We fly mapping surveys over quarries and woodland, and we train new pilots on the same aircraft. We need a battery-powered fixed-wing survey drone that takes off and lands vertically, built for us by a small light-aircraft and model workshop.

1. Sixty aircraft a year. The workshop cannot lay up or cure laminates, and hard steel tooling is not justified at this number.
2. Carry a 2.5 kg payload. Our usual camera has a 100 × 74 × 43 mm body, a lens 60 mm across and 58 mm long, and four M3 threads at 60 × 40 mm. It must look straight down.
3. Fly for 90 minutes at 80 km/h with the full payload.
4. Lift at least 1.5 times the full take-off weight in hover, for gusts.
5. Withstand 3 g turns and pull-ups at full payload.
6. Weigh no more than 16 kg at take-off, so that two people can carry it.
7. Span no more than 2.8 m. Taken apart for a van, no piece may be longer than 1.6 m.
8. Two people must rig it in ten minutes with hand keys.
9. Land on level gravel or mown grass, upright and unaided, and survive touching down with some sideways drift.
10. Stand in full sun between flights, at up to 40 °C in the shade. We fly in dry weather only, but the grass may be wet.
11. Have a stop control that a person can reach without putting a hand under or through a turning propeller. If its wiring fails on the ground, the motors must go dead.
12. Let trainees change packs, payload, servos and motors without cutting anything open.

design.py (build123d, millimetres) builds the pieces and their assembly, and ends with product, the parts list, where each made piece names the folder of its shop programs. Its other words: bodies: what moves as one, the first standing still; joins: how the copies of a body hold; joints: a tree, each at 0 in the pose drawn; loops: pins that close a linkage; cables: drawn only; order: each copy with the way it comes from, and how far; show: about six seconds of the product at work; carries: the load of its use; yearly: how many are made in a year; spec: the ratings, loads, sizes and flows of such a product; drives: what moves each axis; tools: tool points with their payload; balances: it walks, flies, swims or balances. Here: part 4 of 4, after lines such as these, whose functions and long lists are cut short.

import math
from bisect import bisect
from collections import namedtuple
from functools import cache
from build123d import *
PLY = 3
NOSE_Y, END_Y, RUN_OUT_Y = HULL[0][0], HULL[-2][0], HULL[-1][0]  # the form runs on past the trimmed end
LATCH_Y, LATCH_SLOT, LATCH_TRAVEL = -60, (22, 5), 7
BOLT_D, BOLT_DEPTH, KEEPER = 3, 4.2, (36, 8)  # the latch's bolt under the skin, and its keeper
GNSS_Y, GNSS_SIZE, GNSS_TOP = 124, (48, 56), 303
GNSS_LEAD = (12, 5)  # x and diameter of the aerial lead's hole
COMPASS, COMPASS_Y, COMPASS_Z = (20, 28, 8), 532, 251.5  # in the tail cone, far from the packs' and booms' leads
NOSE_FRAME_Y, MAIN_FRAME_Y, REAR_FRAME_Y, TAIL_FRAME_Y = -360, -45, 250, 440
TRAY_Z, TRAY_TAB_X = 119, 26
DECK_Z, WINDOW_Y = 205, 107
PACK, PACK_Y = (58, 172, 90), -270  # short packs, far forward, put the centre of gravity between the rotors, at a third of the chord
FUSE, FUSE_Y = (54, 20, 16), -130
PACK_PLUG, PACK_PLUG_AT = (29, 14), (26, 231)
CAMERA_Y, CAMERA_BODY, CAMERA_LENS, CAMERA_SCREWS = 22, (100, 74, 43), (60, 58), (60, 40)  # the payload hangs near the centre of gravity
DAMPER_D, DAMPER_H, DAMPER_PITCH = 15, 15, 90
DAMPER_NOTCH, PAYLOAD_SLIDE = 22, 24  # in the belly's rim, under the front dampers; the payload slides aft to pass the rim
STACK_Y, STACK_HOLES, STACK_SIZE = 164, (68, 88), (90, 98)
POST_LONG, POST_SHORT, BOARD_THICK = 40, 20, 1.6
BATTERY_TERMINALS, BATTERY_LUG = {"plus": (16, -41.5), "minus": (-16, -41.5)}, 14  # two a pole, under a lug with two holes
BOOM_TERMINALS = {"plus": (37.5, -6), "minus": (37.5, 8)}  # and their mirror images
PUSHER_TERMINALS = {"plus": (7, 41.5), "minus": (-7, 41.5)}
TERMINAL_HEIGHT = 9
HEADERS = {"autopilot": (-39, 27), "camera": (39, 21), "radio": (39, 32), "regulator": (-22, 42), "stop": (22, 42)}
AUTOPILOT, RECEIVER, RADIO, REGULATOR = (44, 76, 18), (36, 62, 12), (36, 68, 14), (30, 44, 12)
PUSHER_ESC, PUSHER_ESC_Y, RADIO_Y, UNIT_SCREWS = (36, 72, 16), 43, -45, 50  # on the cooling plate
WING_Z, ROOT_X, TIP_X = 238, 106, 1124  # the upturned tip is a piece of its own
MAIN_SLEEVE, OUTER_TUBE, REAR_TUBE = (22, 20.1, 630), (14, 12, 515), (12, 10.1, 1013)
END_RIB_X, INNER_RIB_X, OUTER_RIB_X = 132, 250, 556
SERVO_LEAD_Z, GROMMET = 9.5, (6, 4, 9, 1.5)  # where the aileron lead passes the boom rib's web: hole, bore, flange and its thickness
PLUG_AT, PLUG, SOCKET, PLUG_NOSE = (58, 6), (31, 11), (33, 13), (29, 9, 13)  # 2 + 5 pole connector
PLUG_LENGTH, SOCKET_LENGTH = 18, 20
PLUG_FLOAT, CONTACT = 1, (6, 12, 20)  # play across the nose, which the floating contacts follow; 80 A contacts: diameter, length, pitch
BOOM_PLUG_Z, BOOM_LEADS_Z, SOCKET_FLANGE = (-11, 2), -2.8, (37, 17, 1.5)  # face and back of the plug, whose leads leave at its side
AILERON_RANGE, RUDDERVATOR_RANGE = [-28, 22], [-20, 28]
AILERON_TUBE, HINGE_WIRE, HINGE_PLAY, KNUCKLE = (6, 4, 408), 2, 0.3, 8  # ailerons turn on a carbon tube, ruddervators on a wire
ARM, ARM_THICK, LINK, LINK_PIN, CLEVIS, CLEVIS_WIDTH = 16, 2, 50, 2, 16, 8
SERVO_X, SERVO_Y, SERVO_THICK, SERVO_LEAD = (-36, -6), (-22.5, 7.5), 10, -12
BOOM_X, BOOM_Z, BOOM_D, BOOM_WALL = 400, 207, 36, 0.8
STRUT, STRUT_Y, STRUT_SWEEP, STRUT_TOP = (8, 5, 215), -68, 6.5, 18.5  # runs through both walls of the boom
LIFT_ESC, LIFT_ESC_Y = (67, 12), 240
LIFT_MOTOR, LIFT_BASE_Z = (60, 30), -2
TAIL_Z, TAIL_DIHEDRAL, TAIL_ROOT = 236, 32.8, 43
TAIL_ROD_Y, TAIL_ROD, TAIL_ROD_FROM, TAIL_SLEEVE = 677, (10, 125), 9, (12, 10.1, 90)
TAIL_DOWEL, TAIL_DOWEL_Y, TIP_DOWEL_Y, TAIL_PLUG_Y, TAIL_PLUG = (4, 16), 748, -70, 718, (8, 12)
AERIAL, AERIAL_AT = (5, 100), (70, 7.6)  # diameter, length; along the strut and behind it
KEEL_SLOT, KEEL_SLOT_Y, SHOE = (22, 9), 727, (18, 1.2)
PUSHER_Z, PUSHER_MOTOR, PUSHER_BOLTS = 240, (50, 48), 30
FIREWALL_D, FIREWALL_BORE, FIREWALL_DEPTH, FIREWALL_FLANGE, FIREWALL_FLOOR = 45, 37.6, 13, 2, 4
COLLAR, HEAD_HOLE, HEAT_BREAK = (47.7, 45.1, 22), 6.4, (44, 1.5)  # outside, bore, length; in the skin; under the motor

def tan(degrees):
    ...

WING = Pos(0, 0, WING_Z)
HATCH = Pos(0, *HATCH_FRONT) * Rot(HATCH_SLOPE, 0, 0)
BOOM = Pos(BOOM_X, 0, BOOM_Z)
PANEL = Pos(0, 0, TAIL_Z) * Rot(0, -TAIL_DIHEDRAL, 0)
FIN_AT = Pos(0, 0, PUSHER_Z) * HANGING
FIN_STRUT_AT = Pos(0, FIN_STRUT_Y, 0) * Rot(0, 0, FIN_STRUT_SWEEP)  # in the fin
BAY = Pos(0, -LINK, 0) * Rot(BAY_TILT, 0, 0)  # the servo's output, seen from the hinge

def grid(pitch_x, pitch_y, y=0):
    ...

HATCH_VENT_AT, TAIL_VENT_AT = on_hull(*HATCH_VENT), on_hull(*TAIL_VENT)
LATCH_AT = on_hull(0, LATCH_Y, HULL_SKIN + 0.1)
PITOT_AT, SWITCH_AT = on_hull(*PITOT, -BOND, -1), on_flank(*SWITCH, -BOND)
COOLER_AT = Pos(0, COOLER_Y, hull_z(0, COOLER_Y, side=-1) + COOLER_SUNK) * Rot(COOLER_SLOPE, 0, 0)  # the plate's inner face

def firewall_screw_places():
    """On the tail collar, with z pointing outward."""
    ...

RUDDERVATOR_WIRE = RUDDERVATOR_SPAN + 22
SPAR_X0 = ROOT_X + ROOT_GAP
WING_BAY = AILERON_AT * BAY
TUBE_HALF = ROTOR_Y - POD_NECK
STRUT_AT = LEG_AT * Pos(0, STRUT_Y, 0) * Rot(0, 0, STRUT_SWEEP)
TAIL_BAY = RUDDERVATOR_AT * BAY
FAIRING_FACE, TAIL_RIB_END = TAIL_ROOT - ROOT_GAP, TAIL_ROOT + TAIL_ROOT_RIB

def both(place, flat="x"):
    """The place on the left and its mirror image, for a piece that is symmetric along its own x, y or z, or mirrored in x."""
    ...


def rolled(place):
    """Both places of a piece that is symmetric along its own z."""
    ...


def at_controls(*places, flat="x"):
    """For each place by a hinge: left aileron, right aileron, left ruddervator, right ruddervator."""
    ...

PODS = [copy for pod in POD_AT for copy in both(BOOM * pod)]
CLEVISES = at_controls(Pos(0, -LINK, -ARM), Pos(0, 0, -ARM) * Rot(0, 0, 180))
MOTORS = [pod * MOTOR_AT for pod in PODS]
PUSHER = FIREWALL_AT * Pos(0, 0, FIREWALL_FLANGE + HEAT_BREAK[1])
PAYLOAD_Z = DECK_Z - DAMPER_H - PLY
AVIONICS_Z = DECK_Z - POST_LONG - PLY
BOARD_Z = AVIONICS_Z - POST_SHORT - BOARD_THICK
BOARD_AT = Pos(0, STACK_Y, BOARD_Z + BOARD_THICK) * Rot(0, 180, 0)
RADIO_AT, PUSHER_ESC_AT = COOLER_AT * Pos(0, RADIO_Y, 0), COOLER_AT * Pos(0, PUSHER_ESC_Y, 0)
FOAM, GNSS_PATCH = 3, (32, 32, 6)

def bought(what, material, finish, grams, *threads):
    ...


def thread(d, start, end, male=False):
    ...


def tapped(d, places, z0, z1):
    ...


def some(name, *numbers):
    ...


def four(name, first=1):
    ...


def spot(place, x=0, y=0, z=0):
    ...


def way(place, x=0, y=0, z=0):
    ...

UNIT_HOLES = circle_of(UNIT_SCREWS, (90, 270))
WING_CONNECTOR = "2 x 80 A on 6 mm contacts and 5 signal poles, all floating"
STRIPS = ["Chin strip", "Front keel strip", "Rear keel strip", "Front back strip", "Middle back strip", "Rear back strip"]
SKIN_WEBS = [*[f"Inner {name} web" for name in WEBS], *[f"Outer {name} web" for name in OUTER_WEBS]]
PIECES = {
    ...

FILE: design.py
    "Battery plug": bought("keyed 2-pole anti-spark plug, 8 mm contacts, 120 A, 250 A for a minute", "PA6", "black plastic", 20),
    "Wing socket": bought(f"keyed wing connector socket, {WING_CONNECTOR}", "PA6", "black plastic", 15),
    "Wing plug": bought(f"keyed wing connector plug, {WING_CONNECTOR}", "PA6", "black plastic", 15),
    "Boom socket": bought(f"keyed flanged connector socket, {WING_CONNECTOR}", "PA6", "black plastic", 16),
    "Boom plug": bought(f"keyed right-angle connector plug, {WING_CONNECTOR}", "PA6", "black plastic", 14),
    "Tail socket": bought("keyed 3-pole socket, 8 mm", "PA6", "black plastic", 1),
    "Tail plug": bought("keyed 3-pole plug, 8 mm", "PA6", "black plastic", 1),
    "Autopilot": bought("autopilot with gyros, accelerometers and barometer, 12 V 3 W", "aluminium", "orange anodised", 75),
    "Compass": bought("remote three-axis compass with CAN bus, 5 V 0.2 W", "PA6", "black plastic", 8),
    "Servo regulator": bought("servo regulator, 20 to 100 V in, 7.4 V 10 A out", "aluminium", "black anodised", 28),
    "Autopilot pad": bought("self-adhesive damping pad 44 x 76 x 3", "foam", "dark grey", 2),
    "Survey receiver": bought("RTK satellite receiver, 5 V 1.5 W", "aluminium", "aluminium", 40),
    "Satellite antenna": bought("active multi-band patch antenna 32 x 32", "ceramic", "beige", 22),
    "Mesh radio": bought("mesh radio 1.4 GHz, 12 V 8 W", "aluminium", "black anodised", 60, *tapped(3, UNIT_HOLES, 0, 6)),
    "Radio aerial": bought("sleeve dipole aerial 1.4 GHz, 5 x 100", "brass in PVC", "black", 5),
    "Pitot probe": bought("pitot probe with airspeed sensor, 5 V", "aluminium", "aluminium", 12),
    "Arming switch": bought("sealed latching arming and stop push button 12 mm, two poles that are closed to run, 24 V, with 1 and 3 kilohm in series at its terminals",
        "aluminium", "red plastic", 5),
    "Mapping camera": bought("mapping camera 61 MP with 35 mm lens, 12 V 6 W", "aluminium", "black", 450, *tapped(3, grid(*CAMERA_SCREWS), 0, -6)),
    "Damper": bought("captive vibration mount 15 x 15, two tapped holes M4", "steel and rubber", "black rubber", 7, *tapped(4, [(0, 0)], 0, 6),
        *tapped(4, [(0, 0)], DAMPER_H, DAMPER_H - 6)),
    "Belly nut": bought("flanged bonding nut M4", "brass", "brass", 2, *tapped(4, [(0, 0)], 1.5, 0.2 - PLY)),
    "Long standoff": bought("hexagon standoff M3 x 40, female-female, 5.5 across flats", "aluminium", "aluminium", 3, *tapped(3, [(0, 0)], 0, 8),
        *tapped(3, [(0, 0)], POST_LONG, POST_LONG - 8)),
    "Short standoff": bought("male-female hexagon standoff M3 x 20 + 6, 5.5 across flats", "aluminium", "aluminium", 1.5,
        thread(3, (0, 0, 0), (0, 0, -6), male=True), *tapped(3, [(0, 0)], POST_SHORT, POST_SHORT - 8)),
}

SIDES = ((1, 1, "left"), (2, -1, "right"))  # copy number, sign of x, name
ROTOR_NAMES = ["front left rotor", "front right rotor", "rear left rotor", "rear right rotor"]
LIFT_PROPELLERS = ["Lift propeller CW-1", "Lift propeller CCW-1", "Lift propeller CCW-2", "Lift propeller CW-2"]
CONTROL_NAMES = ["left aileron", "right aileron", "left ruddervator", "right ruddervator"]
SURFACES = some("Aileron", 1, 2) + some("Ruddervator", 1, 2)
SERVO_FRAMES = [f"{kind} servo frame {side}-1" for kind in ("Aileron", "Tail") for _, _, side in SIDES]
HINGES = at_controls(Location())

bodies = {"airframe": ["Fuselage left-1"], "latch": ["Latch bolt-1"],
    "pusher": ["Pusher motor bell-1", "Pusher motor magnet ring-1", "Pusher propeller-1", "Propeller washer-1", "Propeller nut-1"]}
joints = [
    {"name": "pusher", "type": "hinge", "on": "airframe", "moves": "pusher", "at": spot(PUSHER), "axis": [0, 1, 0]},  # its drag tightens its nut
    {"name": "latch", "type": "slide", "on": "airframe", "moves": "latch", "at": spot(LATCH_AT, 0, 0, -BOLT_DEPTH), "axis": way(LATCH_AT, 0, -1),
        "range": [0, LATCH_TRAVEL]},
]
drives = [{"joint": "pusher", "by": ["Pusher motor stator-1", "Pusher motor magnet ring-1"], "rated": 1.3, "peak": 2.1, "speed": 48000, "brake": False}]
loops = []
for n, (name, motor) in enumerate(zip(ROTOR_NAMES, MOTORS), 1):
    bodies[name] = [f"Lift motor bell-{n}", f"Lift motor magnet ring-{n}", LIFT_PROPELLERS[n - 1], f"Propeller cap-{n}", *some("Propeller screw", n, n + 4)]
    joints.append({"name": name, "type": "hinge", "on": "airframe", "moves": name, "at": spot(motor), "axis": way(motor, 0, 0, 1)})
    drives.append({"joint": name, "by": [f"Lift motor stator-{n}", f"Lift motor magnet ring-{n}"], "rated": 0.8, "peak": 1.35, "speed": 60000, "brake": False})
for n, (name, hinge) in enumerate(zip(CONTROL_NAMES, HINGES), 1):
    axis = way(hinge, 1)  # a positive angle lifts the trailing edge
    bodies[name], bodies[f"{name} servo"] = [SURFACES[n - 1], f"Horn-{n}"], [f"Servo arm-{n}"]
    bodies[f"{name} rod"] = [f"Pushrod-{n}", *[copy for part in ("Clevis", "Clevis nut", "Clevis screw") for copy in some(part, n, n + 4)]]
    joints += [
        {"name": name, "type": "hinge", "on": "airframe", "moves": name, "at": spot(hinge), "axis": axis,
            "range": AILERON_RANGE if n < 3 else RUDDERVATOR_RANGE},
        {"name": f"{name} servo", "type": "hinge", "on": "airframe", "moves": f"{name} servo", "at": spot(hinge, 0, -LINK), "axis": axis},
        {"name": f"{name} rod", "type": "hinge", "on": f"{name} servo", "moves": f"{name} rod", "at": spot(hinge, 0, -LINK, -ARM), "axis": axis},
    ]
    loops.append({"between": [f"{name} rod", name], "at": spot(hinge, 0, 0, -ARM), "axis": axis})
    drives.append({"joint": name, "by": [f"Servo case-{n}", f"Servo arm-{n}"], "rated": 0.35, "peak": 1.0, "speed": 400, "brake": False})


def bonded(piece, *others):
    return [[piece, other, "glue"] for other in others]


def servo_inserts(n):
    return some("Servo insert", *range(n, 17, 4))


# ASA is bonded to plywood and aluminium with an elastic two-part polyurethane, which follows its growth with heat; carbon and metal with epoxy
HALVES = ["Fuselage left-1", "Fuselage right-1"]
joins = [
    *bonded(*HALVES),
    *[join for piece in ("Nose frame", "Main frame", "Rear frame", "Tail frame", "Battery tray", "Hatch rim", "Belly rim", "Tail block", "Ventral fin",
        "Antenna housing", "Cooling frame", "Tail collar", *STRIPS) for join in bonded(f"{piece}-1", *HALVES)],
    *bonded("Battery tray-1", "Nose frame-1", "Main frame-1", "Pack stop-1"),
    *bonded("Belly rim-1", "Main frame-1", "Rear frame-1"),
    *bonded("Hatch rim-1", "Nose frame-1", "Main frame-1"),
    *bonded("Fin strut-1", "Tail block-1", "Ventral fin-1"),
    *[[insert, "Cooling frame-1", "press"] for insert in four("Plate insert")],
    ["Carrier insert-1", "Middle back strip-1", "press"],
    *bonded("Compass carrier-1", "Compass-1"),
    *bonded("Latch keeper-1", "Hatch rim-1", *HALVES),
    *bonded("Deck-1", *four("Damper screw"), *four("Stack screw")),  # studs, so that dampers and standoffs are changed from below
    # The electric units of the next three lines hold by mounting tape, not by glue, and peel off for a change
    *bonded("Battery tray-1", "Main fuse-1"),
    *bonded("Deck-1", "Survey receiver-1", "Servo regulator-1"),
    *bonded("Autopilot pad-1", "Autopilot-1", "Avionics plate-1"),
    *bonded("Hatch-1", "Hatch frame-1", "Latch case-1", "Vent-1"),
    *bonded("Hatch frame-1", "Hatch tongue-1", *four("Hatch peg")),
    *bonded("Fuselage left-1", "Vent-2"),
    *bonded("Antenna housing-1", "Satellite antenna-1"),
    *bonded("Belly frame-1", "Belly cover-1", "Splash plate-1"),
    *bonded("Fuselage right-1", "Pitot probe-1", "Arming switch-1"),
    *bonded("Ventral fin-1", "Foot-3", "Radio aerial-1"),
]
for n, s, side in SIDES:
    skins, tail_skins = ([f"{face} {kind} {side}-1" for face in ("Upper", "Lower")] for kind in ("skin", "tail skin"))
    saddle, fairing = f"Saddle {side}-1", f"Tail fairing {side}-1"
    ribs = [f"{kind} rib-{n}" for kind in ("End", "Inner", "Boom", "Outer", "Hinge", "Servo", "Tip")]
    tail_ribs = [f"Tail root rib {side}-1", f"Tail rib-{n}", f"Tail tip rib-{n}"]
    joins += [
        *bonded(f"Side plate-{n}", "Main frame-1", "Rear frame-1", "Deck-1", "Joiner sleeve-1", "Rear joiner-1", "Wing tie-1"),
        *bonded(f"Root plate-{n}", HALVES[n - 1], "Joiner sleeve-1", "Rear joiner-1", f"Wing socket-{n}"),
        *bonded("Main frame-1", f"Battery socket-{n}"),
        [f"Battery plug-{n}", f"Battery socket-{n}", "press"],  # held by its sprung contacts, and pulled by hand
        *bonded("Belly rim-1", f"Belly nut-{n}"),
        *[[f"Battery strap-{n}", piece, "tie"] for piece in ("Battery tray-1", *some("Battery pack", 1, 2))],  # closed by hook and loop
        *bonded(*skins),
        *[join for shell in skins for join in bonded(shell, *ribs, f"Aileron web-{n}", f"Nose strip {side}-1", *[f"{web}-{n}" for web in SKIN_WEBS])],
        *bonded(f"Aileron servo frame {side}-1", skins[1], f"Servo rib-{n}"),
        # Skins and carbon tubes are fast to each other at the boom rib alone, for the skins grow with heat and carbon does not
        *bonded(f"Boom rib-{n}", f"Main spar-{n}", f"Rear spar-{n}"),
        *bonded(f"Main spar-{n}", f"Root rib-{n}", f"Torque tube-{n}", *some("Spar bush", n, n + 2, n + 4)),
        *bonded(f"Outer spar-{n}", *some("Spar bush", n + 2, n + 4)),
        *bonded(f"Hinge rib-{n}", f"Aileron hinge tube-{n}"),
        *bonded(f"Wing tip {side}-1", f"Tip rib-{n}"),
        *bonded(f"Root rib-{n}", f"Wing washer-{n}", f"Wing plug-{n}"),
        *bonded(f"Boom rib-{n}", *some("Wing washer", n + 2, n + 4), f"Boom plug-{n}"),
        *bonded(f"Boom tube {side}-1", saddle, f"Leg-{n}", f"Leg strut-{n}", f"Boom socket-{n}", *some("Boom hanger", n, n + 2)),
        *bonded(f"Leg-{n}", f"Leg strut-{n}", f"Foot-{n}"),
        *bonded(fairing, HALVES[n - 1], f"Tail rod-{n}", f"Tail dowel-{n}", f"Tail socket-{n}"),
        *bonded("Tail block-1", f"Tail rod-{n}"),
        *bonded(*tail_skins),
        *[join for shell in tail_skins for join in bonded(shell, *tail_ribs, f"Ruddervator web-{n}")],
        *bonded(f"Tail servo frame {side}-1", tail_skins[1]),
        *bonded(f"Tail sleeve-{n}", *tail_ribs[:2]),
        *bonded(f"Tail tip-{n}", tail_ribs[2], f"Tail dowel-{n + 2}", f"Ruddervator wire-{n}"),
        *bonded(tail_ribs[2], f"Tail dowel-{n + 2}"),
        *bonded(tail_ribs[0], f"Ruddervator wire-{n}", f"Tail plug-{n}"),
    ]
for n, surface in enumerate(SURFACES, 1):
    joins += bonded(surface, f"Horn-{n}")
for n in range(1, 5):  # the knurled inserts are melted in with a hot tip
    joins += [[insert, SERVO_FRAMES[n - 1], "press"] for insert in servo_inserts(n)]
    joins += bonded(f"Pod-{n}", f"Nut bar-{n}")


UP, DOWN, FORE, AFT = [0, 0, 1], [0, 0, -1], [0, -1, 0], [0, 1, 0]


def put(names, direction=None, travel=0, **more):
    return {"put": [names] if isinstance(names, str) else list(names), **({"from": direction, "travel": travel} if direction else {}), **more}


def group(name, *moves):
    return {"group": name, "steps": list(moves)}


def under_bay(n):
    return way(HINGES[n - 1] * BAY, 0, 0, -1)


def servo_frame_group(n):
    return group(f"servo frame {n}", put(SERVO_FRAMES[n - 1]), put(servo_inserts(n), under_bay(n), 20))


def linkage_steps(n):
    """A servo, its cover and its pushrod, from the underside of a wing or tail panel."""
    hinge, below = HINGES[n - 1], under_bay(n)
    return [
        put([f"Servo case-{n}", f"Servo arm-{n}"], below, 40),
        put(some("Servo screw", n, n + 4), below, 30),
        put(f"Servo cover-{n}", below, 30),
        put(some("Cover screw", n, n + 4), below, 20),
        group(f"pushrod {n}", put(f"Pushrod-{n}"), *[put(f"{part}-{k}", way(hinge, 0, end), 15) for part in ("Clevis nut", "Clevis")
            for k, end in ((n, -1), (n + 4, 1))]),
        put(f"@pushrod {n}", way(hinge, 0, 0, -1), 20),
        *[put(f"Clevis screw-{k}", way(CLEVISES[k - 1], 1), 12) for k in (n, n + 4)],
    ]


def surface_steps(n):
    hinge = HINGES[n - 1]
    return [group(CONTROL_NAMES[n - 1] + " with horn", put(SURFACES[n - 1]), put(f"Horn-{n}", way(hinge, 0, 0, -1), 15)),
        put(f"@{CONTROL_NAMES[n - 1]} with horn", way(hinge, 0, 1), 70)]


def wing_frame_group(n, s, side):
    """The spars with their ribs, which are bonded in a jig that clocks root rib and boom rib."""
    out, inward = [s, 0, 0], [-s, 0, 0]
    return group(
        f"{side} wing frame",
        put(f"Main spar-{n}"),
        put(f"Spar bush-{n}", inward, 220),
        group(f"{side} outer spar", put(f"Outer spar-{n}"), put(some("Spar bush", n + 2, n + 4), inward, 130)),
        put(f"@{side} outer spar", out, 130),
        *[put(f"{piece}-{n}", inward, 320) for piece in ("Boom rib", "Torque tube", "Inner rib", "End rib", "Root rib")],
        put(f"Grommet-{n}", out, 15),
        put([f"{kind} rib-{n}" for kind in ("Outer", "Hinge", "Servo", "Tip")], out, 600),
    )


def wing_group(n, s, side):
    out, inward = [s, 0, 0], [-s, 0, 0]
    return group(
        f"{side} wing",
        put(f"Lower skin {side}-1"),
        put(f"Nose strip {side}-1", UP, 30),
        wing_frame_group(n, s, side),
        put(f"@{side} wing frame", UP, 50),
        servo_frame_group(n),
        put(f"@servo frame {n}", UP, 50),
        put([f"{web}-{n}" for web in ("Aileron web", *SKIN_WEBS)], UP, 40),
        put(f"Rear spar-{n}", out, REAR_TUBE[2] + 10),
        put(f"Wing plug-{n}", inward, 30),
        put(f"Boom plug-{n}", DOWN, 35),
        put(f"Upper skin {side}-1", UP, 50),
        put(some("Wing washer", n, n + 2, n + 4), UP, 20),
        *surface_steps(n),
        put(f"Aileron hinge tube-{n}", out, AILERON_TUBE[2] + 10),
        put(f"Wing tip {side}-1", out, 30),
        *linkage_steps(n),
    )


def tail_group(n, s, side):
    panel = both(PANEL)[n - 1]
    above, outward, along = way(panel, 0, 0, 1), way(panel, s), way(HINGES[n + 1], s)
    return group(
        f"{side} tail",
        put(f"Lower tail skin {side}-1"),
        group(f"{side} tail ribs", put(f"Tail sleeve-{n}"), put(f"Tail root rib {side}-1", way(panel, -s), 20), put(f"Tail rib-{n}", outward, 20)),
        put(f"@{side} tail ribs", above, 30),
        put(f"Tail tip rib-{n}", above, 30),
        servo_frame_group(n + 2),
        put(f"@servo frame {n + 2}", above, 30),
        put(f"Ruddervator web-{n}", above, 30),
        put(f"Tail plug-{n}", way(panel, -s), 25),
        put(f"Upper tail skin {side}-1", above, 30),
        *surface_steps(n + 2),
        put([f"Ruddervator wire-{n}", f"Tail dowel-{n + 2}"], along, RUDDERVATOR_WIRE + 10),
        put(f"Tail tip-{n}", along, 20),
        *linkage_steps(n + 2),
        # Rod and socket are bonded into the fuselage while the panel holds them, which clocks both
        put([f"Tail rod-{n}", f"Tail socket-{n}"], way(panel, -s), 110),
        put(f"Tail screw-{n}", above, 20),
    )


def motor_parts(kind, n, bearings):
    return [*[f"{kind} motor {part}-{n}" for part in ("base", "stator", "magnet ring", "bell")], *some(f"{kind} motor bearing", *bearings)]


def lift_drive_steps(n):
    """A controller, pod and motor at one end of a boom."""
    up, down, end, below = way(MOTORS[n - 1], 0, 0, 1), way(MOTORS[n - 1], 0, 0, -1), FORE if n < 3 else AFT, way(PODS[n - 1], 0, 0, -1)
    return [
        put(f"Lift controller-{n}", end, 130),
        put(f"Controller screw-{n}", DOWN, 15),
        group(f"pod {n}", put(f"Pod-{n}"), put(f"Nut bar-{n}", AFT if n < 3 else FORE, 50)),
        put(f"@pod {n}", end, 55),
        put(some("Pod screw", n, n + 4), below, 15),
        group(f"lift drive {n}", put(motor_parts("Lift", n, (n, n + 4))), put(f"Motor seat-{n}", down, 15), put(four("Lift motor screw", 4 * n - 3), down, 20)),
        put(f"@lift drive {n}", up, 45),
        put(four("Seat spacer", 4 * n - 3), down, 25),
        put(four("Seat washer", 4 * n - 3), down, 25),
        put(four("Seat screw", 4 * n - 3), down, 25),
    ]


def boom_group(n, s, side):
    leg = way(rolled(BOOM * STRUT_AT)[n - 1], 1)
    return group(
        f"{side} boom",
        put(f"Boom tube {side}-1"),
        put(f"Boom hanger-{n}", FORE, TUBE_HALF),  # both are bonded while a jig holds their spigots
        put(f"Boom hanger-{n + 2}", AFT, TUBE_HALF),
        put(f"Boom socket-{n}", UP, 35),
        put(f"Saddle {side}-1", UP, 35),
        put(f"Leg strut-{n}", leg, 60),
        put(f"Leg-{n}", leg, STRUT[2] + 20),
        put(f"Foot-{n}", DOWN, 10),
        *lift_drive_steps(n),
        *lift_drive_steps(n + 2),
    )


def propeller_steps(n):
    up = way(MOTORS[n - 1], 0, 0, 1)
    return [put(LIFT_PROPELLERS[n - 1], up, 20), put(f"Propeller cap-{n}", up, 15), put(some("Propeller screw", n, n + 4), up, 25)]


LEFT, RIGHT = [1, 0, 0], [-1, 0, 0]
order = [
    put("Deck-1"),
    put("Side plate-1", LEFT, 20), put("Side plate-2", RIGHT, 20),
    put("Main frame-1", FORE, 20),
    group("belly rim", put("Belly rim-1"), put(some("Belly nut", 1, 2), UP, 10)),
    put("@belly rim", AFT, 20), put("Rear frame-1", AFT, 20),
    put("Battery tray-1", FORE, 20), put("Nose frame-1", FORE, 20), put("Pack stop-1", UP, 20),
    put(some("Battery socket", 1, 2), FORE, 30),
    put([*four("Stack screw"), *four("Damper screw")], UP, 70),
    put(["Joiner sleeve-1", "Rear joiner-1", "Wing tie-1"], LEFT, 300),
    put("Root plate-1", LEFT, 60), put("Root plate-2", RIGHT, 60),
    put("Hatch rim-1", UP, 40), put("Latch keeper-1", UP, 20),
    group("cooling frame", put("Cooling frame-1"), put(four("Plate insert"), way(COOLER_AT, 0, 0, -1), 10)),
    group("right half", put("Fuselage right-1"), put("@cooling frame", LEFT, 100), put("Tail frame-1", LEFT, 100), put([f"{strip}-1" for strip in STRIPS], LEFT, 30),
        put("Carrier insert-1", DOWN, 15), put("Tail block-1", LEFT, 100), put("Tail collar-1", LEFT, 60)),
    put("@right half", RIGHT, 300),
    put("Fuselage left-1", LEFT, 300),
    put("Fin strut-1", way(FIN_AT * FIN_STRUT_AT, 1), 80),
    group("fin", put("Ventral fin-1"), put("Radio aerial-1", way(FIN_AT * FIN_STRUT_AT, -1), 160)),
    put("@fin", way(FIN_AT * FIN_STRUT_AT, 1), 230), put("Foot-3", DOWN, 10),
    put("Pitot probe-1", way(PITOT_AT, 0, 0, 1), 25), put("Arming switch-1", way(SWITCH_AT, 0, 0, 1), 25),
    put("Wing socket-1", LEFT, 30), put("Wing socket-2", RIGHT, 30),
    put("Vent-2", way(TAIL_VENT_AT, 0, 0, 1), 15),
    group("antenna", put("Antenna housing-1"), put("Satellite antenna-1", DOWN, 25)),
    put("@antenna", UP, 20),
    put("Main fuse-1", UP, 160),
    group("compass", put("Compass carrier-1"), put("Compass-1", DOWN, 15)),  # its lead is plugged in outside
    put("@compass", path=[[0, -12, 0], [0, 0, -10], [0, -125, 0], [0, 0, -150]]),
    put("Carrier screw-1", DOWN, 130),
    put(["Survey receiver-1", "Servo regulator-1"], DOWN, 140),
    put(four("Long standoff") + four("Damper"), DOWN, 130),
    group("autopilot", put("Avionics plate-1"), put("Autopilot pad-1", UP, 10), put("Autopilot-1", UP, 10)),
    put("@autopilot", DOWN, 130),
    put(four("Short standoff"), DOWN, 110),
    put("Power board-1", DOWN, 80),
    put(four("Stack screw", 5), DOWN, 80),
    group("cooling plate", put("Cooling plate-1"), put(["Mesh radio-1", "Pusher controller-1"], way(COOLER_AT, 0, 0, 1), 10),
        put(four("Unit screw"), way(COOLER_AT, 0, 0, -1), 15)),
    put("@cooling plate", way(COOLER_AT, 0, 0, -1), 40),
    put(four("Plate screw"), way(COOLER_AT, 0, 0, -1), 15),
    group("pusher drive", put(motor_parts("Pusher", 1, (1, 2))), put("Heat break-1", FORE, 10), put("Firewall-1", FORE, 20),
        put(four("Pusher motor screw"), FORE, 30)),
    put("@pusher drive", AFT, 30),
    *[put(f"Firewall screw-{k}", way(place, 0, 0, 1), 15) for k, place in enumerate(firewall_screw_places(), 1)],
    put("Main joiner-1", LEFT, 440),  # slides through, and comes out with the wings
]
for n, s, side in SIDES:
    order += [
        put(f"Tail fairing {side}-1", way(both(PANEL)[n - 1], s), 30),
        put(f"Tail dowel-{n}", way(both(PANEL)[n - 1], s), 50),
        tail_group(n, s, side), put(f"@{side} tail", way(both(PANEL)[n - 1], s), 120),
        wing_group(n, s, side), put(f"@{side} wing", [s, 0, 0], 300), put(f"Lock screw-{n}", UP, 35),
        boom_group(n, s, side), put(f"@{side} boom", DOWN, 50), put([f"Front boom screw-{n}", f"Rear boom screw-{n}"], UP, 60),
    ]

order += [
    group("payload", put("Mapping camera-1"), put("Payload plate-1", UP, 10), put(four("Camera screw"), UP, 15)),
    put("@payload", path=[[0, 0, -5], [0, PAYLOAD_SLIDE, 0], [0, 0, -130]]),
    put(four("Damper screw", 5), DOWN, 120),
    group("belly frame", put("Belly frame-1"), put("Splash plate-1", DOWN, 10)),
    group("belly cover", put("Belly cover-1"), put("@belly frame", UP, 20)),
    put("@belly cover", DOWN, 60),
    put(some("Belly screw", 1, 2), DOWN, 60),
    put("Battery pack-1", UP, 190), put("Battery pack-2", UP, 190),
    put(some("Battery strap", 1, 2), in_place="threaded"),
    put(some("Battery plug", 1, 2), path=[[0, -15, 0], [0, 0, 80]]),
    group("hatch", put("Hatch-1"), put("Hatch frame-1", way(HATCH, 0, 0, -1), 20), put("Hatch tongue-1", way(HATCH, 0, 0, -1), 15),
          put(four("Hatch peg"), way(HATCH, 0, 0, -1), 15),
          put("Vent-1", way(HATCH_VENT_AT, 0, 0, 1), 15), put(["Latch case-1", "Latch bolt-1"], way(LATCH_AT, 0, 0, -1), 25)),
    put("@hatch", turn={"at": spot(HATCH, 0, 0, 14), "axis": LEFT, "angle": 6}, path=[way(HATCH, 0, 5, 0.5), [0, 0, 60]]),  # with the latch slid back
    *[move for n in range(1, 5) for move in propeller_steps(n)],
    put("Pusher propeller-1", AFT, 40), put("Propeller washer-1", AFT, 25), put("Propeller nut-1", AFT, 25),
]

# Supply rails
#   44.4 V, 80 A in hover with the full payload and 192 A with all five motors at their peak: two 6S packs in series, with the 175 A fuse in the link between them,
#     through the anti-spark plugs, which are the isolator, and 8 AWG leads to the power board's shunts.
#     76 A to each boom (40 A in hover), for two controllers, through two pairs of 80 A connectors, and 40 A to the pusher's controller;
#     each motor has three phase leads. All are 12 AWG, in silicone.
#     The controllers hold a lift motor to 38 A (1.35 N m, 64 N) and the pusher to 40 A (2.1 N m, 80 N). Board, plugs and leads bear these together for a minute.
#     After 45 s in all above 120 A in a flight, the autopilot stops the pusher and holds the draw to 120 A, which the battery plugs bear steadily.
#   7.4 V, 10 A: the servo regulator, on a fused outlet of the board, for the four servos alone (8 A stalled), through the autopilot's servo rail.
#     That outlet carries the bus's voltage, on a Micro-Fit header that takes none of the 12 V plugs.
#   12 V, 1 A, three times: converters on the board, each behind a fuse of its own, for the camera (0.5 A), the radio (0.7 A) and the autopilot (0.45 A).
#   5 V: the autopilot's own regulator, for the receiver, the compass and the pitot probe.
# Signals
#   The autopilot reads the pack's volts and amps from the power board, and the compass, receiver, radio and pitot probe on a lead each.
#   It drives five controllers, four servos and the camera's shutter. Each wing's lead has five cores: 7.4 V, return, aileron and two rotors.
#   The motors run only while the arming switch closes a 12 V loop from the board, by two poles side by side on four cores and a latched plug.
#   A gate driver then charges the controllers through resistors, and turns on the transistors in the return of all five.
#   With the button out, the plug off or the lead cut, the transistors are off and the autopilot reads "safe".
#   The board measures each pole across 1 kilohm: 6 V and 3 V through the button's resistors. On the ground any other reading turns the transistors off.
#   While the autopilot reports flight, on the data core of its lead, one pole between 2 and 10 V keeps them on, with a warning. Without that report the board
#   takes the aircraft to be on the ground.
#   In flight a command by radio stops the motors. They are sensorless and have no brakes.
#   The autopilot starts the pusher only after a climb of 10 m, and stops it before the landing descent.
# The leads' lacing, their slack for service, their lugs at the board's terminals, and the bullet and signal plugs at motors, controllers,
# servos and units are not drawn
RED, BLACK, GREY, BLUE = "red rubber", "black rubber", "grey rubber", "blue rubber"
AWG8, AWG12, SIGNAL, SERVO_CORES, COAX = 5.8, 3.8, 3.6, 3.1, 1.8  # signal and servo leads are sheathed, with five and three cores
BEND = 3.02  # diameters


def cable(d, finish, *corners):
    """A cable on the airframe along straight runs, with a bend at each corner."""
    points = [Vector(p) for p in corners]
    runs = [(b - a).normalized() for a, b in zip(points, points[1:])]
    through = [(points[0], runs[0])]
    for corner, before, after in zip(points[1:], runs, runs[1:]):
        back = max(BEND * d * tan(before.get_angle(after) / 2), 2)
        through += [(corner - before * back, before), (corner + after * back, after)]
    through.append((points[-1], runs[-1]))
    return {"d": d, "finish": finish, "through": [["airframe", [round(v, 2) for v in at], [round(v, 4) for v in along]] for at, along in through]}


def on(place, *points):
    return [spot(place, *p) for p in points]


def pair(d, finish, *corners):
    """A cable on the left and its mirror image."""
    return [cable(d, finish, *[(s * x, y, z) for x, y, z in corners]) for s in (1, -1)]


def from_board(at, *heights):
    """From a header, down to these heights."""
    x, y, z = spot(BOARD_AT, *at, BOARD_THICK)
    return [(x, y, height) for height in (z, *heights)]


def lug(at):
    return spot(BOARD_AT, *at, BOARD_THICK + TERMINAL_HEIGHT)


PACK_TOP, (POLE_X, POLE_Z), POLE_PITCH = TRAY_Z + PLY + PACK[2], PACK_PLUG_AT, 14
LEADS_Y, PACK_PLUG_FRONT, PACK_PLUG_BACK = PACK_Y + PACK[1] / 2 - 15, MAIN_FRAME_Y - 20, MAIN_FRAME_Y + 12
PLUG_Y, PLUG_Z, SOCKET_BACK, PLUG_BACK = PLUG_AT[0], WING_Z + PLUG_AT[1], ROOT_X - SOCKET_LENGTH, SPAR_X0 + PLUG_LENGTH
PILOT_X, PILOT_FRONT, PILOT_BACK, PILOT_Z = AUTOPILOT[0] / 2, STACK_Y - AUTOPILOT[1] / 2, STACK_Y + AUTOPILOT[1] / 2, AVIONICS_Z + PLY + FOAM + AUTOPILOT[2] / 2
ESC_END, ESC_Z = PUSHER_ESC[1] / 2, PUSHER_ESC[2] - 3
LIFT_IN, LIFT_OUT = LIFT_ESC_Y - LIFT_ESC[0] / 2, LIFT_ESC_Y + LIFT_ESC[0] / 2
CONE_Y = 600  # halfway down the tail cone
UNIT_Z, LUG_Z, UNDER_BOARD = DECK_Z - 6, BOARD_Z - TERMINAL_HEIGHT, BOARD_Z - 16


def to_boom_plug(y, z):
    """From the root plug along the wing, into the side of the boom's plug."""
    return on(WING, (PLUG_BACK, y, z), (INNER_RIB_X + 30, y, z), (BOOM_X - 40, y, BOOM_LEADS_Z), (BOOM_X - PLUG[1] / 2, y, BOOM_LEADS_Z))


def along_boom(end, x, z, side, last):
    """From an end of the boom's socket, past the strut, to a controller."""
    return on(BOOM, (x, PLUG_Y + end * (SOCKET[0] / 2 - 0.5), z), (x, PLUG_Y + end * 30, z), (side, PLUG_Y + end * 65, z), (side, end * 160, z),
        (last[0], end * (LIFT_IN - 15), last[1]), (last[0], end * LIFT_IN, last[1]))


LINK_X, LINK_Y, LINK_Z = POLE_X - POLE_PITCH / 2, PACK_PLUG_BACK + 18, 195.5  # between the deck and the payload plate
cables = pair(AWG8, BLUE, (LINK_X, PACK_PLUG_BACK, POLE_Z), (LINK_X, LINK_Y, POLE_Z), (LINK_X, LINK_Y, LINK_Z), (LINK_X, FUSE_Y, LINK_Z),
    (LINK_X, FUSE_Y, TRAY_Z + PLY + FUSE[2]))  # the packs' link, through the fuse
for s, pole, finish in ((-1, "plus", RED), (1, "minus", BLACK)):
    x, terminal = s * (POLE_X + POLE_PITCH / 2), lug(BATTERY_TERMINALS[pole])
    cables += [cable(AWG8, finish, (lead, LEADS_Y, PACK_TOP), (lead, LEADS_Y, POLE_Z), (lead, PACK_PLUG_FRONT, POLE_Z)) for lead in (x, s * LINK_X)]
    cables.append(cable(AWG8, finish, (x, PACK_PLUG_BACK, POLE_Z), (x, -24, POLE_Z), (x, 0, 224), (terminal[0], 60, 224), (terminal[0], WINDOW_Y - 3, 224),
        (terminal[0], WINDOW_Y - 3, LUG_Z), terminal))
    terminal, y, z = lug((-BOOM_TERMINALS[pole][0], BOOM_TERMINALS[pole][1])), PLUG_Y + CONTACT[2] / 2 * s, 172 + 4 * s
    cables += pair(AWG12, finish, terminal, (58, terminal[1], LUG_Z), (74, terminal[1], LUG_Z + 16), (74, terminal[1], z), (74, y, z), (74, y, PLUG_Z),
        (SOCKET_BACK, y, PLUG_Z))
    cables += pair(AWG12, finish, *to_boom_plug(y, PLUG_AT[1]))
    cables += [wire for end in (-1, 1) for wire in pair(AWG12, finish, *along_boom(end, 2.2 * s, 3, 10 * s, (3.5 * s, -6)))]
    terminal = lug(PUSHER_TERMINALS[pole])
    x = terminal[0]
    cables.append(cable(AWG12, finish, terminal, (x, REAR_FRAME_Y + 25, LUG_Z), *on(RADIO_AT, (x, 20, RADIO[2] + 2.5), (x, RADIO[1] / 2 + 2, RADIO[2] + 2.5)),
        *on(PUSHER_ESC_AT, (x, -ESC_END - 3, ESC_Z), (x, -ESC_END, ESC_Z))))
for k, finish in ((-1, RED), (0, BLACK), (1, BLUE)):  # phase leads
    for end, motor in ((-1, MOTORS[0]), (1, MOTORS[2])):
        cables += pair(AWG12, finish, *on(BOOM, (4 * k, end * LIFT_OUT, 0), (4 * k, end * TUBE_HALF, 0)),
            *on(motor, (-4 * k * end, 45, 2.5), (-4 * k * end, LIFT_MOTOR[0] / 2 - 3, 2.5)))
    x, z, side = 11.5 * k, PUSHER_Z - 11.5 * (k == 0), (-13, 10, 14)[k + 1]  # they pass either side of the fin's strut
    cables.append(cable(AWG12, finish, *on(PUSHER_ESC_AT, (4 * k, ESC_END, ESC_Z), (4 * k, ESC_END + 30, ESC_Z)), (4 * k, CONE_Y, 198),
        (side, TAIL_ROD_Y - 25, 214), (side, KEEL_SLOT_Y + 10, 218), (x, END_Y - 50, z), (x, END_Y + FIREWALL_FLANGE + HEAT_BREAK[1], z)))

# Wing signals: autopilot, root connector, boom connector, lift controllers and aileron servo
cables += pair(SIGNAL, GREY, (PILOT_X, 132, PILOT_Z + 6), (68, 132, PILOT_Z + 6), (68, PLUG_Y, PILOT_Z + 6), (68, PLUG_Y, PLUG_Z),
    (SOCKET_BACK, PLUG_Y, PLUG_Z))
cables += pair(SERVO_CORES, GREY, *to_boom_plug(PLUG_Y, PLUG_AT[1] - 2))
cables += [wire for end in (-1, 1) for wire in pair(SERVO_CORES, GREY, *along_boom(end, 0, 8, -8, (0, 6)))]
SERVO_INLET = [(SERVO_X[0] - 30, SERVO_LEAD, 0), (SERVO_X[0], SERVO_LEAD, 0)]
cables += pair(SERVO_CORES, GREY, *on(WING, (PLUG_BACK, PLUG_Y, PLUG_AT[1] + 2), (INNER_RIB_X + 30, PLUG_Y, PLUG_AT[1] + 2), (BOOM_X - 25, PLUG_Y, SERVO_LEAD_Z),
    (BOOM_X + 30, PLUG_Y, SERVO_LEAD_Z), (OUTER_RIB_X, PLUG_Y, 5)), *on(WING * WING_BAY, *SERVO_INLET))

# Tail signals
cables += pair(SERVO_CORES, GREY, (18, PILOT_BACK, PILOT_Z), (18, PILOT_BACK + 18, PILOT_Z), (18, REAR_FRAME_Y - 8, 194), (18, TAIL_FRAME_Y, 210),
    (18, TAIL_ROD_Y - 15, 222), (16, TAIL_ROD_Y + 18, 222), *on(PANEL, (6, TAIL_PLUG_Y, -9), (15, TAIL_PLUG_Y, 0), (FAIRING_FACE - TAIL_PLUG[1], TAIL_PLUG_Y, 0)))
cables += pair(SERVO_CORES, GREY, *on(PANEL, (TAIL_ROOT + TAIL_PLUG[1], TAIL_PLUG_Y, 0), (80, TAIL_PLUG_Y, 0)), *on(PANEL * TAIL_BAY, *SERVO_INLET))

OUTLETS = {name: from_board(at, UNDER_BOARD) for name, at in HEADERS.items()}
PILOT_FEED_Y, RADIO_FEED_Y, REGULATOR_FEED_Y = (OUTLETS[name][0][1] for name in ("autopilot", "radio", "regulator"))
RADIO_TOP, AERIAL_LEAD = RADIO[2], FIN_AT * FIN_STRUT_AT * Pos(0, AERIAL_AT[1] + 0.5, 0)
cables += [
    cable(SERVO_CORES, GREY, (0, PILOT_BACK, PILOT_Z - 5), (0, REAR_FRAME_Y - 15, 166), *on(RADIO_AT, (0, 0, 36), (0, RADIO[1] / 2 - 4, RADIO_TOP + 3)),
        *on(PUSHER_ESC_AT, (0, -ESC_END - 5, ESC_Z), (0, -ESC_END, ESC_Z))),  # pusher's throttle
    cable(SERVO_CORES, GREY, (6, PILOT_BACK, PILOT_Z + 4), (6, PILOT_BACK + 18, PILOT_Z + 4), (6, REAR_FRAME_Y, 200), (0, TAIL_FRAME_Y, 236),
        (0, COMPASS_Y - 50, COMPASS_Z - COMPASS[2] + 2), (0, COMPASS_Y - COMPASS[1] / 2, COMPASS_Z - COMPASS[2] + 2)),  # compass
    cable(SERVO_CORES, BLACK, (GNSS_LEAD[0], GNSS_Y, GNSS_TOP - 1.6 - GNSS_PATCH[2]), (GNSS_LEAD[0], GNSS_Y, 265), (8, WINDOW_Y + 3, 225),
        (8, WINDOW_Y + 3, UNIT_Z), (8, STACK_Y - RECEIVER[1] / 2, UNIT_Z)),
    cable(COAX, BLACK, *on(RADIO_AT, (-13, 25, RADIO_TOP), (-13, 25, 26)), (-13, TAIL_FRAME_Y, 180), (-18, CONE_Y, 205), (-8, TAIL_ROD_Y - 15, 221),
        *on(AERIAL_LEAD, (17, -8, -8), (18, 1, -6), (26, 0, 0), (AERIAL_AT[0], 0, 0))),
    cable(SERVO_CORES, GREY, (13, STACK_Y + RECEIVER[1] / 2, UNIT_Z), (13, PILOT_BACK + 14, UNIT_Z), (13, PILOT_BACK + 14, PILOT_Z), (13, PILOT_BACK, PILOT_Z)),
    cable(SERVO_CORES, GREY, (-6, PILOT_BACK, PILOT_Z - 5), (-13, REAR_FRAME_Y - 15, 160), *on(RADIO_AT, (-13, -10, 40), (-13, -10, RADIO_TOP))),  # radio's data
    cable(SERVO_CORES, GREY, *OUTLETS["autopilot"], (59, PILOT_FEED_Y, UNDER_BOARD), (55, PILOT_FEED_Y, PILOT_Z), (PILOT_X, PILOT_FEED_Y, PILOT_Z)),
    cable(SERVO_CORES, RED, *OUTLETS["regulator"], (22, REGULATOR_FEED_Y + 20, UNDER_BOARD + 2), (22, REGULATOR_FEED_Y + 20, 150), (-26, REGULATOR_FEED_Y + 14, 165),
        (-26, REGULATOR_FEED_Y + 14, UNIT_Z), (-26, STACK_Y + REGULATOR[1] / 2, UNIT_Z)),
    cable(SIGNAL, RED, (-11, STACK_Y + REGULATOR[1] / 2, UNIT_Z), (-11, PILOT_BACK + 14, UNIT_Z), (-11, PILOT_BACK + 14, PILOT_Z - 1), (-11, PILOT_BACK, PILOT_Z - 1)),
    cable(SERVO_CORES, RED, *OUTLETS["radio"], (-39, RADIO_FEED_Y + 18, UNDER_BOARD), (-30, REAR_FRAME_Y - 8, 142), *on(RADIO_AT, (-13, -24, 30), (-13, -24, RADIO_TOP))),
    cable(SERVO_CORES, RED, *OUTLETS["camera"], (-46, 110, UNDER_BOARD), (-45, 104, 158), (-45, CAMERA_Y + CAMERA_BODY[1] / 2, 158)),
    cable(SERVO_CORES, GREY, (0, PILOT_FRONT, PILOT_Z + 3), (0, CAMERA_Y + CAMERA_BODY[1] / 2, PILOT_Z + 3)),  # shutter
    # From the nose, along the right of the packs and the camera
    cable(SERVO_CORES, GREY, *on(PITOT_AT, (0, 0, -14), (0, 0, -30)), (-62, NOSE_FRAME_Y - 6, 152), (-62, NOSE_FRAME_Y + 15, 152), (-80, -200, 160),
        (-80, MAIN_FRAME_Y + 15, 160), (-68, 20, 163), (-68, 135, 163), (-45, 140, PILOT_Z - 4), (-PILOT_X, 140, PILOT_Z - 4)),
    cable(SIGNAL, GREY, *on(SWITCH_AT, (0, 0, -14), (0, 0, -25)), (-62, NOSE_FRAME_Y - 6, 166), (-62, NOSE_FRAME_Y + 15, 166), (-80, -200, 166),
        (-80, MAIN_FRAME_Y + 15, 166), (-80, 40, 145), (-56, 120, UNDER_BOARD - 4), (-26, 160, UNDER_BOARD - 4), *OUTLETS["stop"][::-1]),
]

SPIN = dict(zip(ROTOR_NAMES, (-1, 1, 1, -1)))
product = {
    "name": "VTOL fixed-wing survey drone",
    "yearly": 60,
    "pieces": PIECES,
    "bodies": bodies,
    "joins": joins,
    "joints": joints,
    "loops": loops,
    "drives": drives,
    "tools": [{"on": "Payload plate-1", "at": [0, CAMERA_Y, PAYLOAD_Z - CAMERA_BODY[2]], "payload_kg": 2.5}],
    "balances": True,
    "carries": [{"on": ["Payload plate-1"], "newtons": 25}],
    "cables": cables,
    "order": order,
    "show": [
        {"move": {"left aileron": 22, "right aileron": -28, "left ruddervator": 28, "right ruddervator": 28}, "seconds": 0.7},
        {"move": {"left aileron": -28, "right aileron": 22, "left ruddervator": -20, "right ruddervator": -20}, "seconds": 0.8},
        {"move": {**{name: 1440 * turn for name, turn in SPIN.items()}, **dict.fromkeys(CONTROL_NAMES, 0)}, "seconds": 1.8, "steady": True},
        {"move": {**{name: 2520 * turn for name, turn in SPIN.items()}, "pusher": 1080}, "seconds": 1.3, "steady": True},
        {"move": {"pusher": 2520, "left aileron": 15, "right aileron": -15, "left ruddervator": -15, "right ruddervator": 15}, "seconds": 1.4, "steady": True},
    ],
    # Plastic skins weigh more than laminate, so loads, drives and leads are sized for 14.4 kg: all pieces, the harness and the full payload.
    "spec": {
        "grams": 10450, "size": [2500, None, None], "volts": 44.4,
        "loads": [{"on": "Motor seat-1", "newtons": 65, "way": UP}, {"on": "Firewall-1", "newtons": 80, "way": FORE},  # full thrust
            {"on": "Main spar-1", "newtons": 215, "way": UP}, {"on": "Outer spar-1", "newtons": 78, "way": UP},  # a wing at 3 g, and its outer panel
            {"on": "Foot-1", "newtons": 70, "way": LEFT}, {"on": "Foot-3", "newtons": 35, "way": LEFT}],  # a landing with drift
    },
}
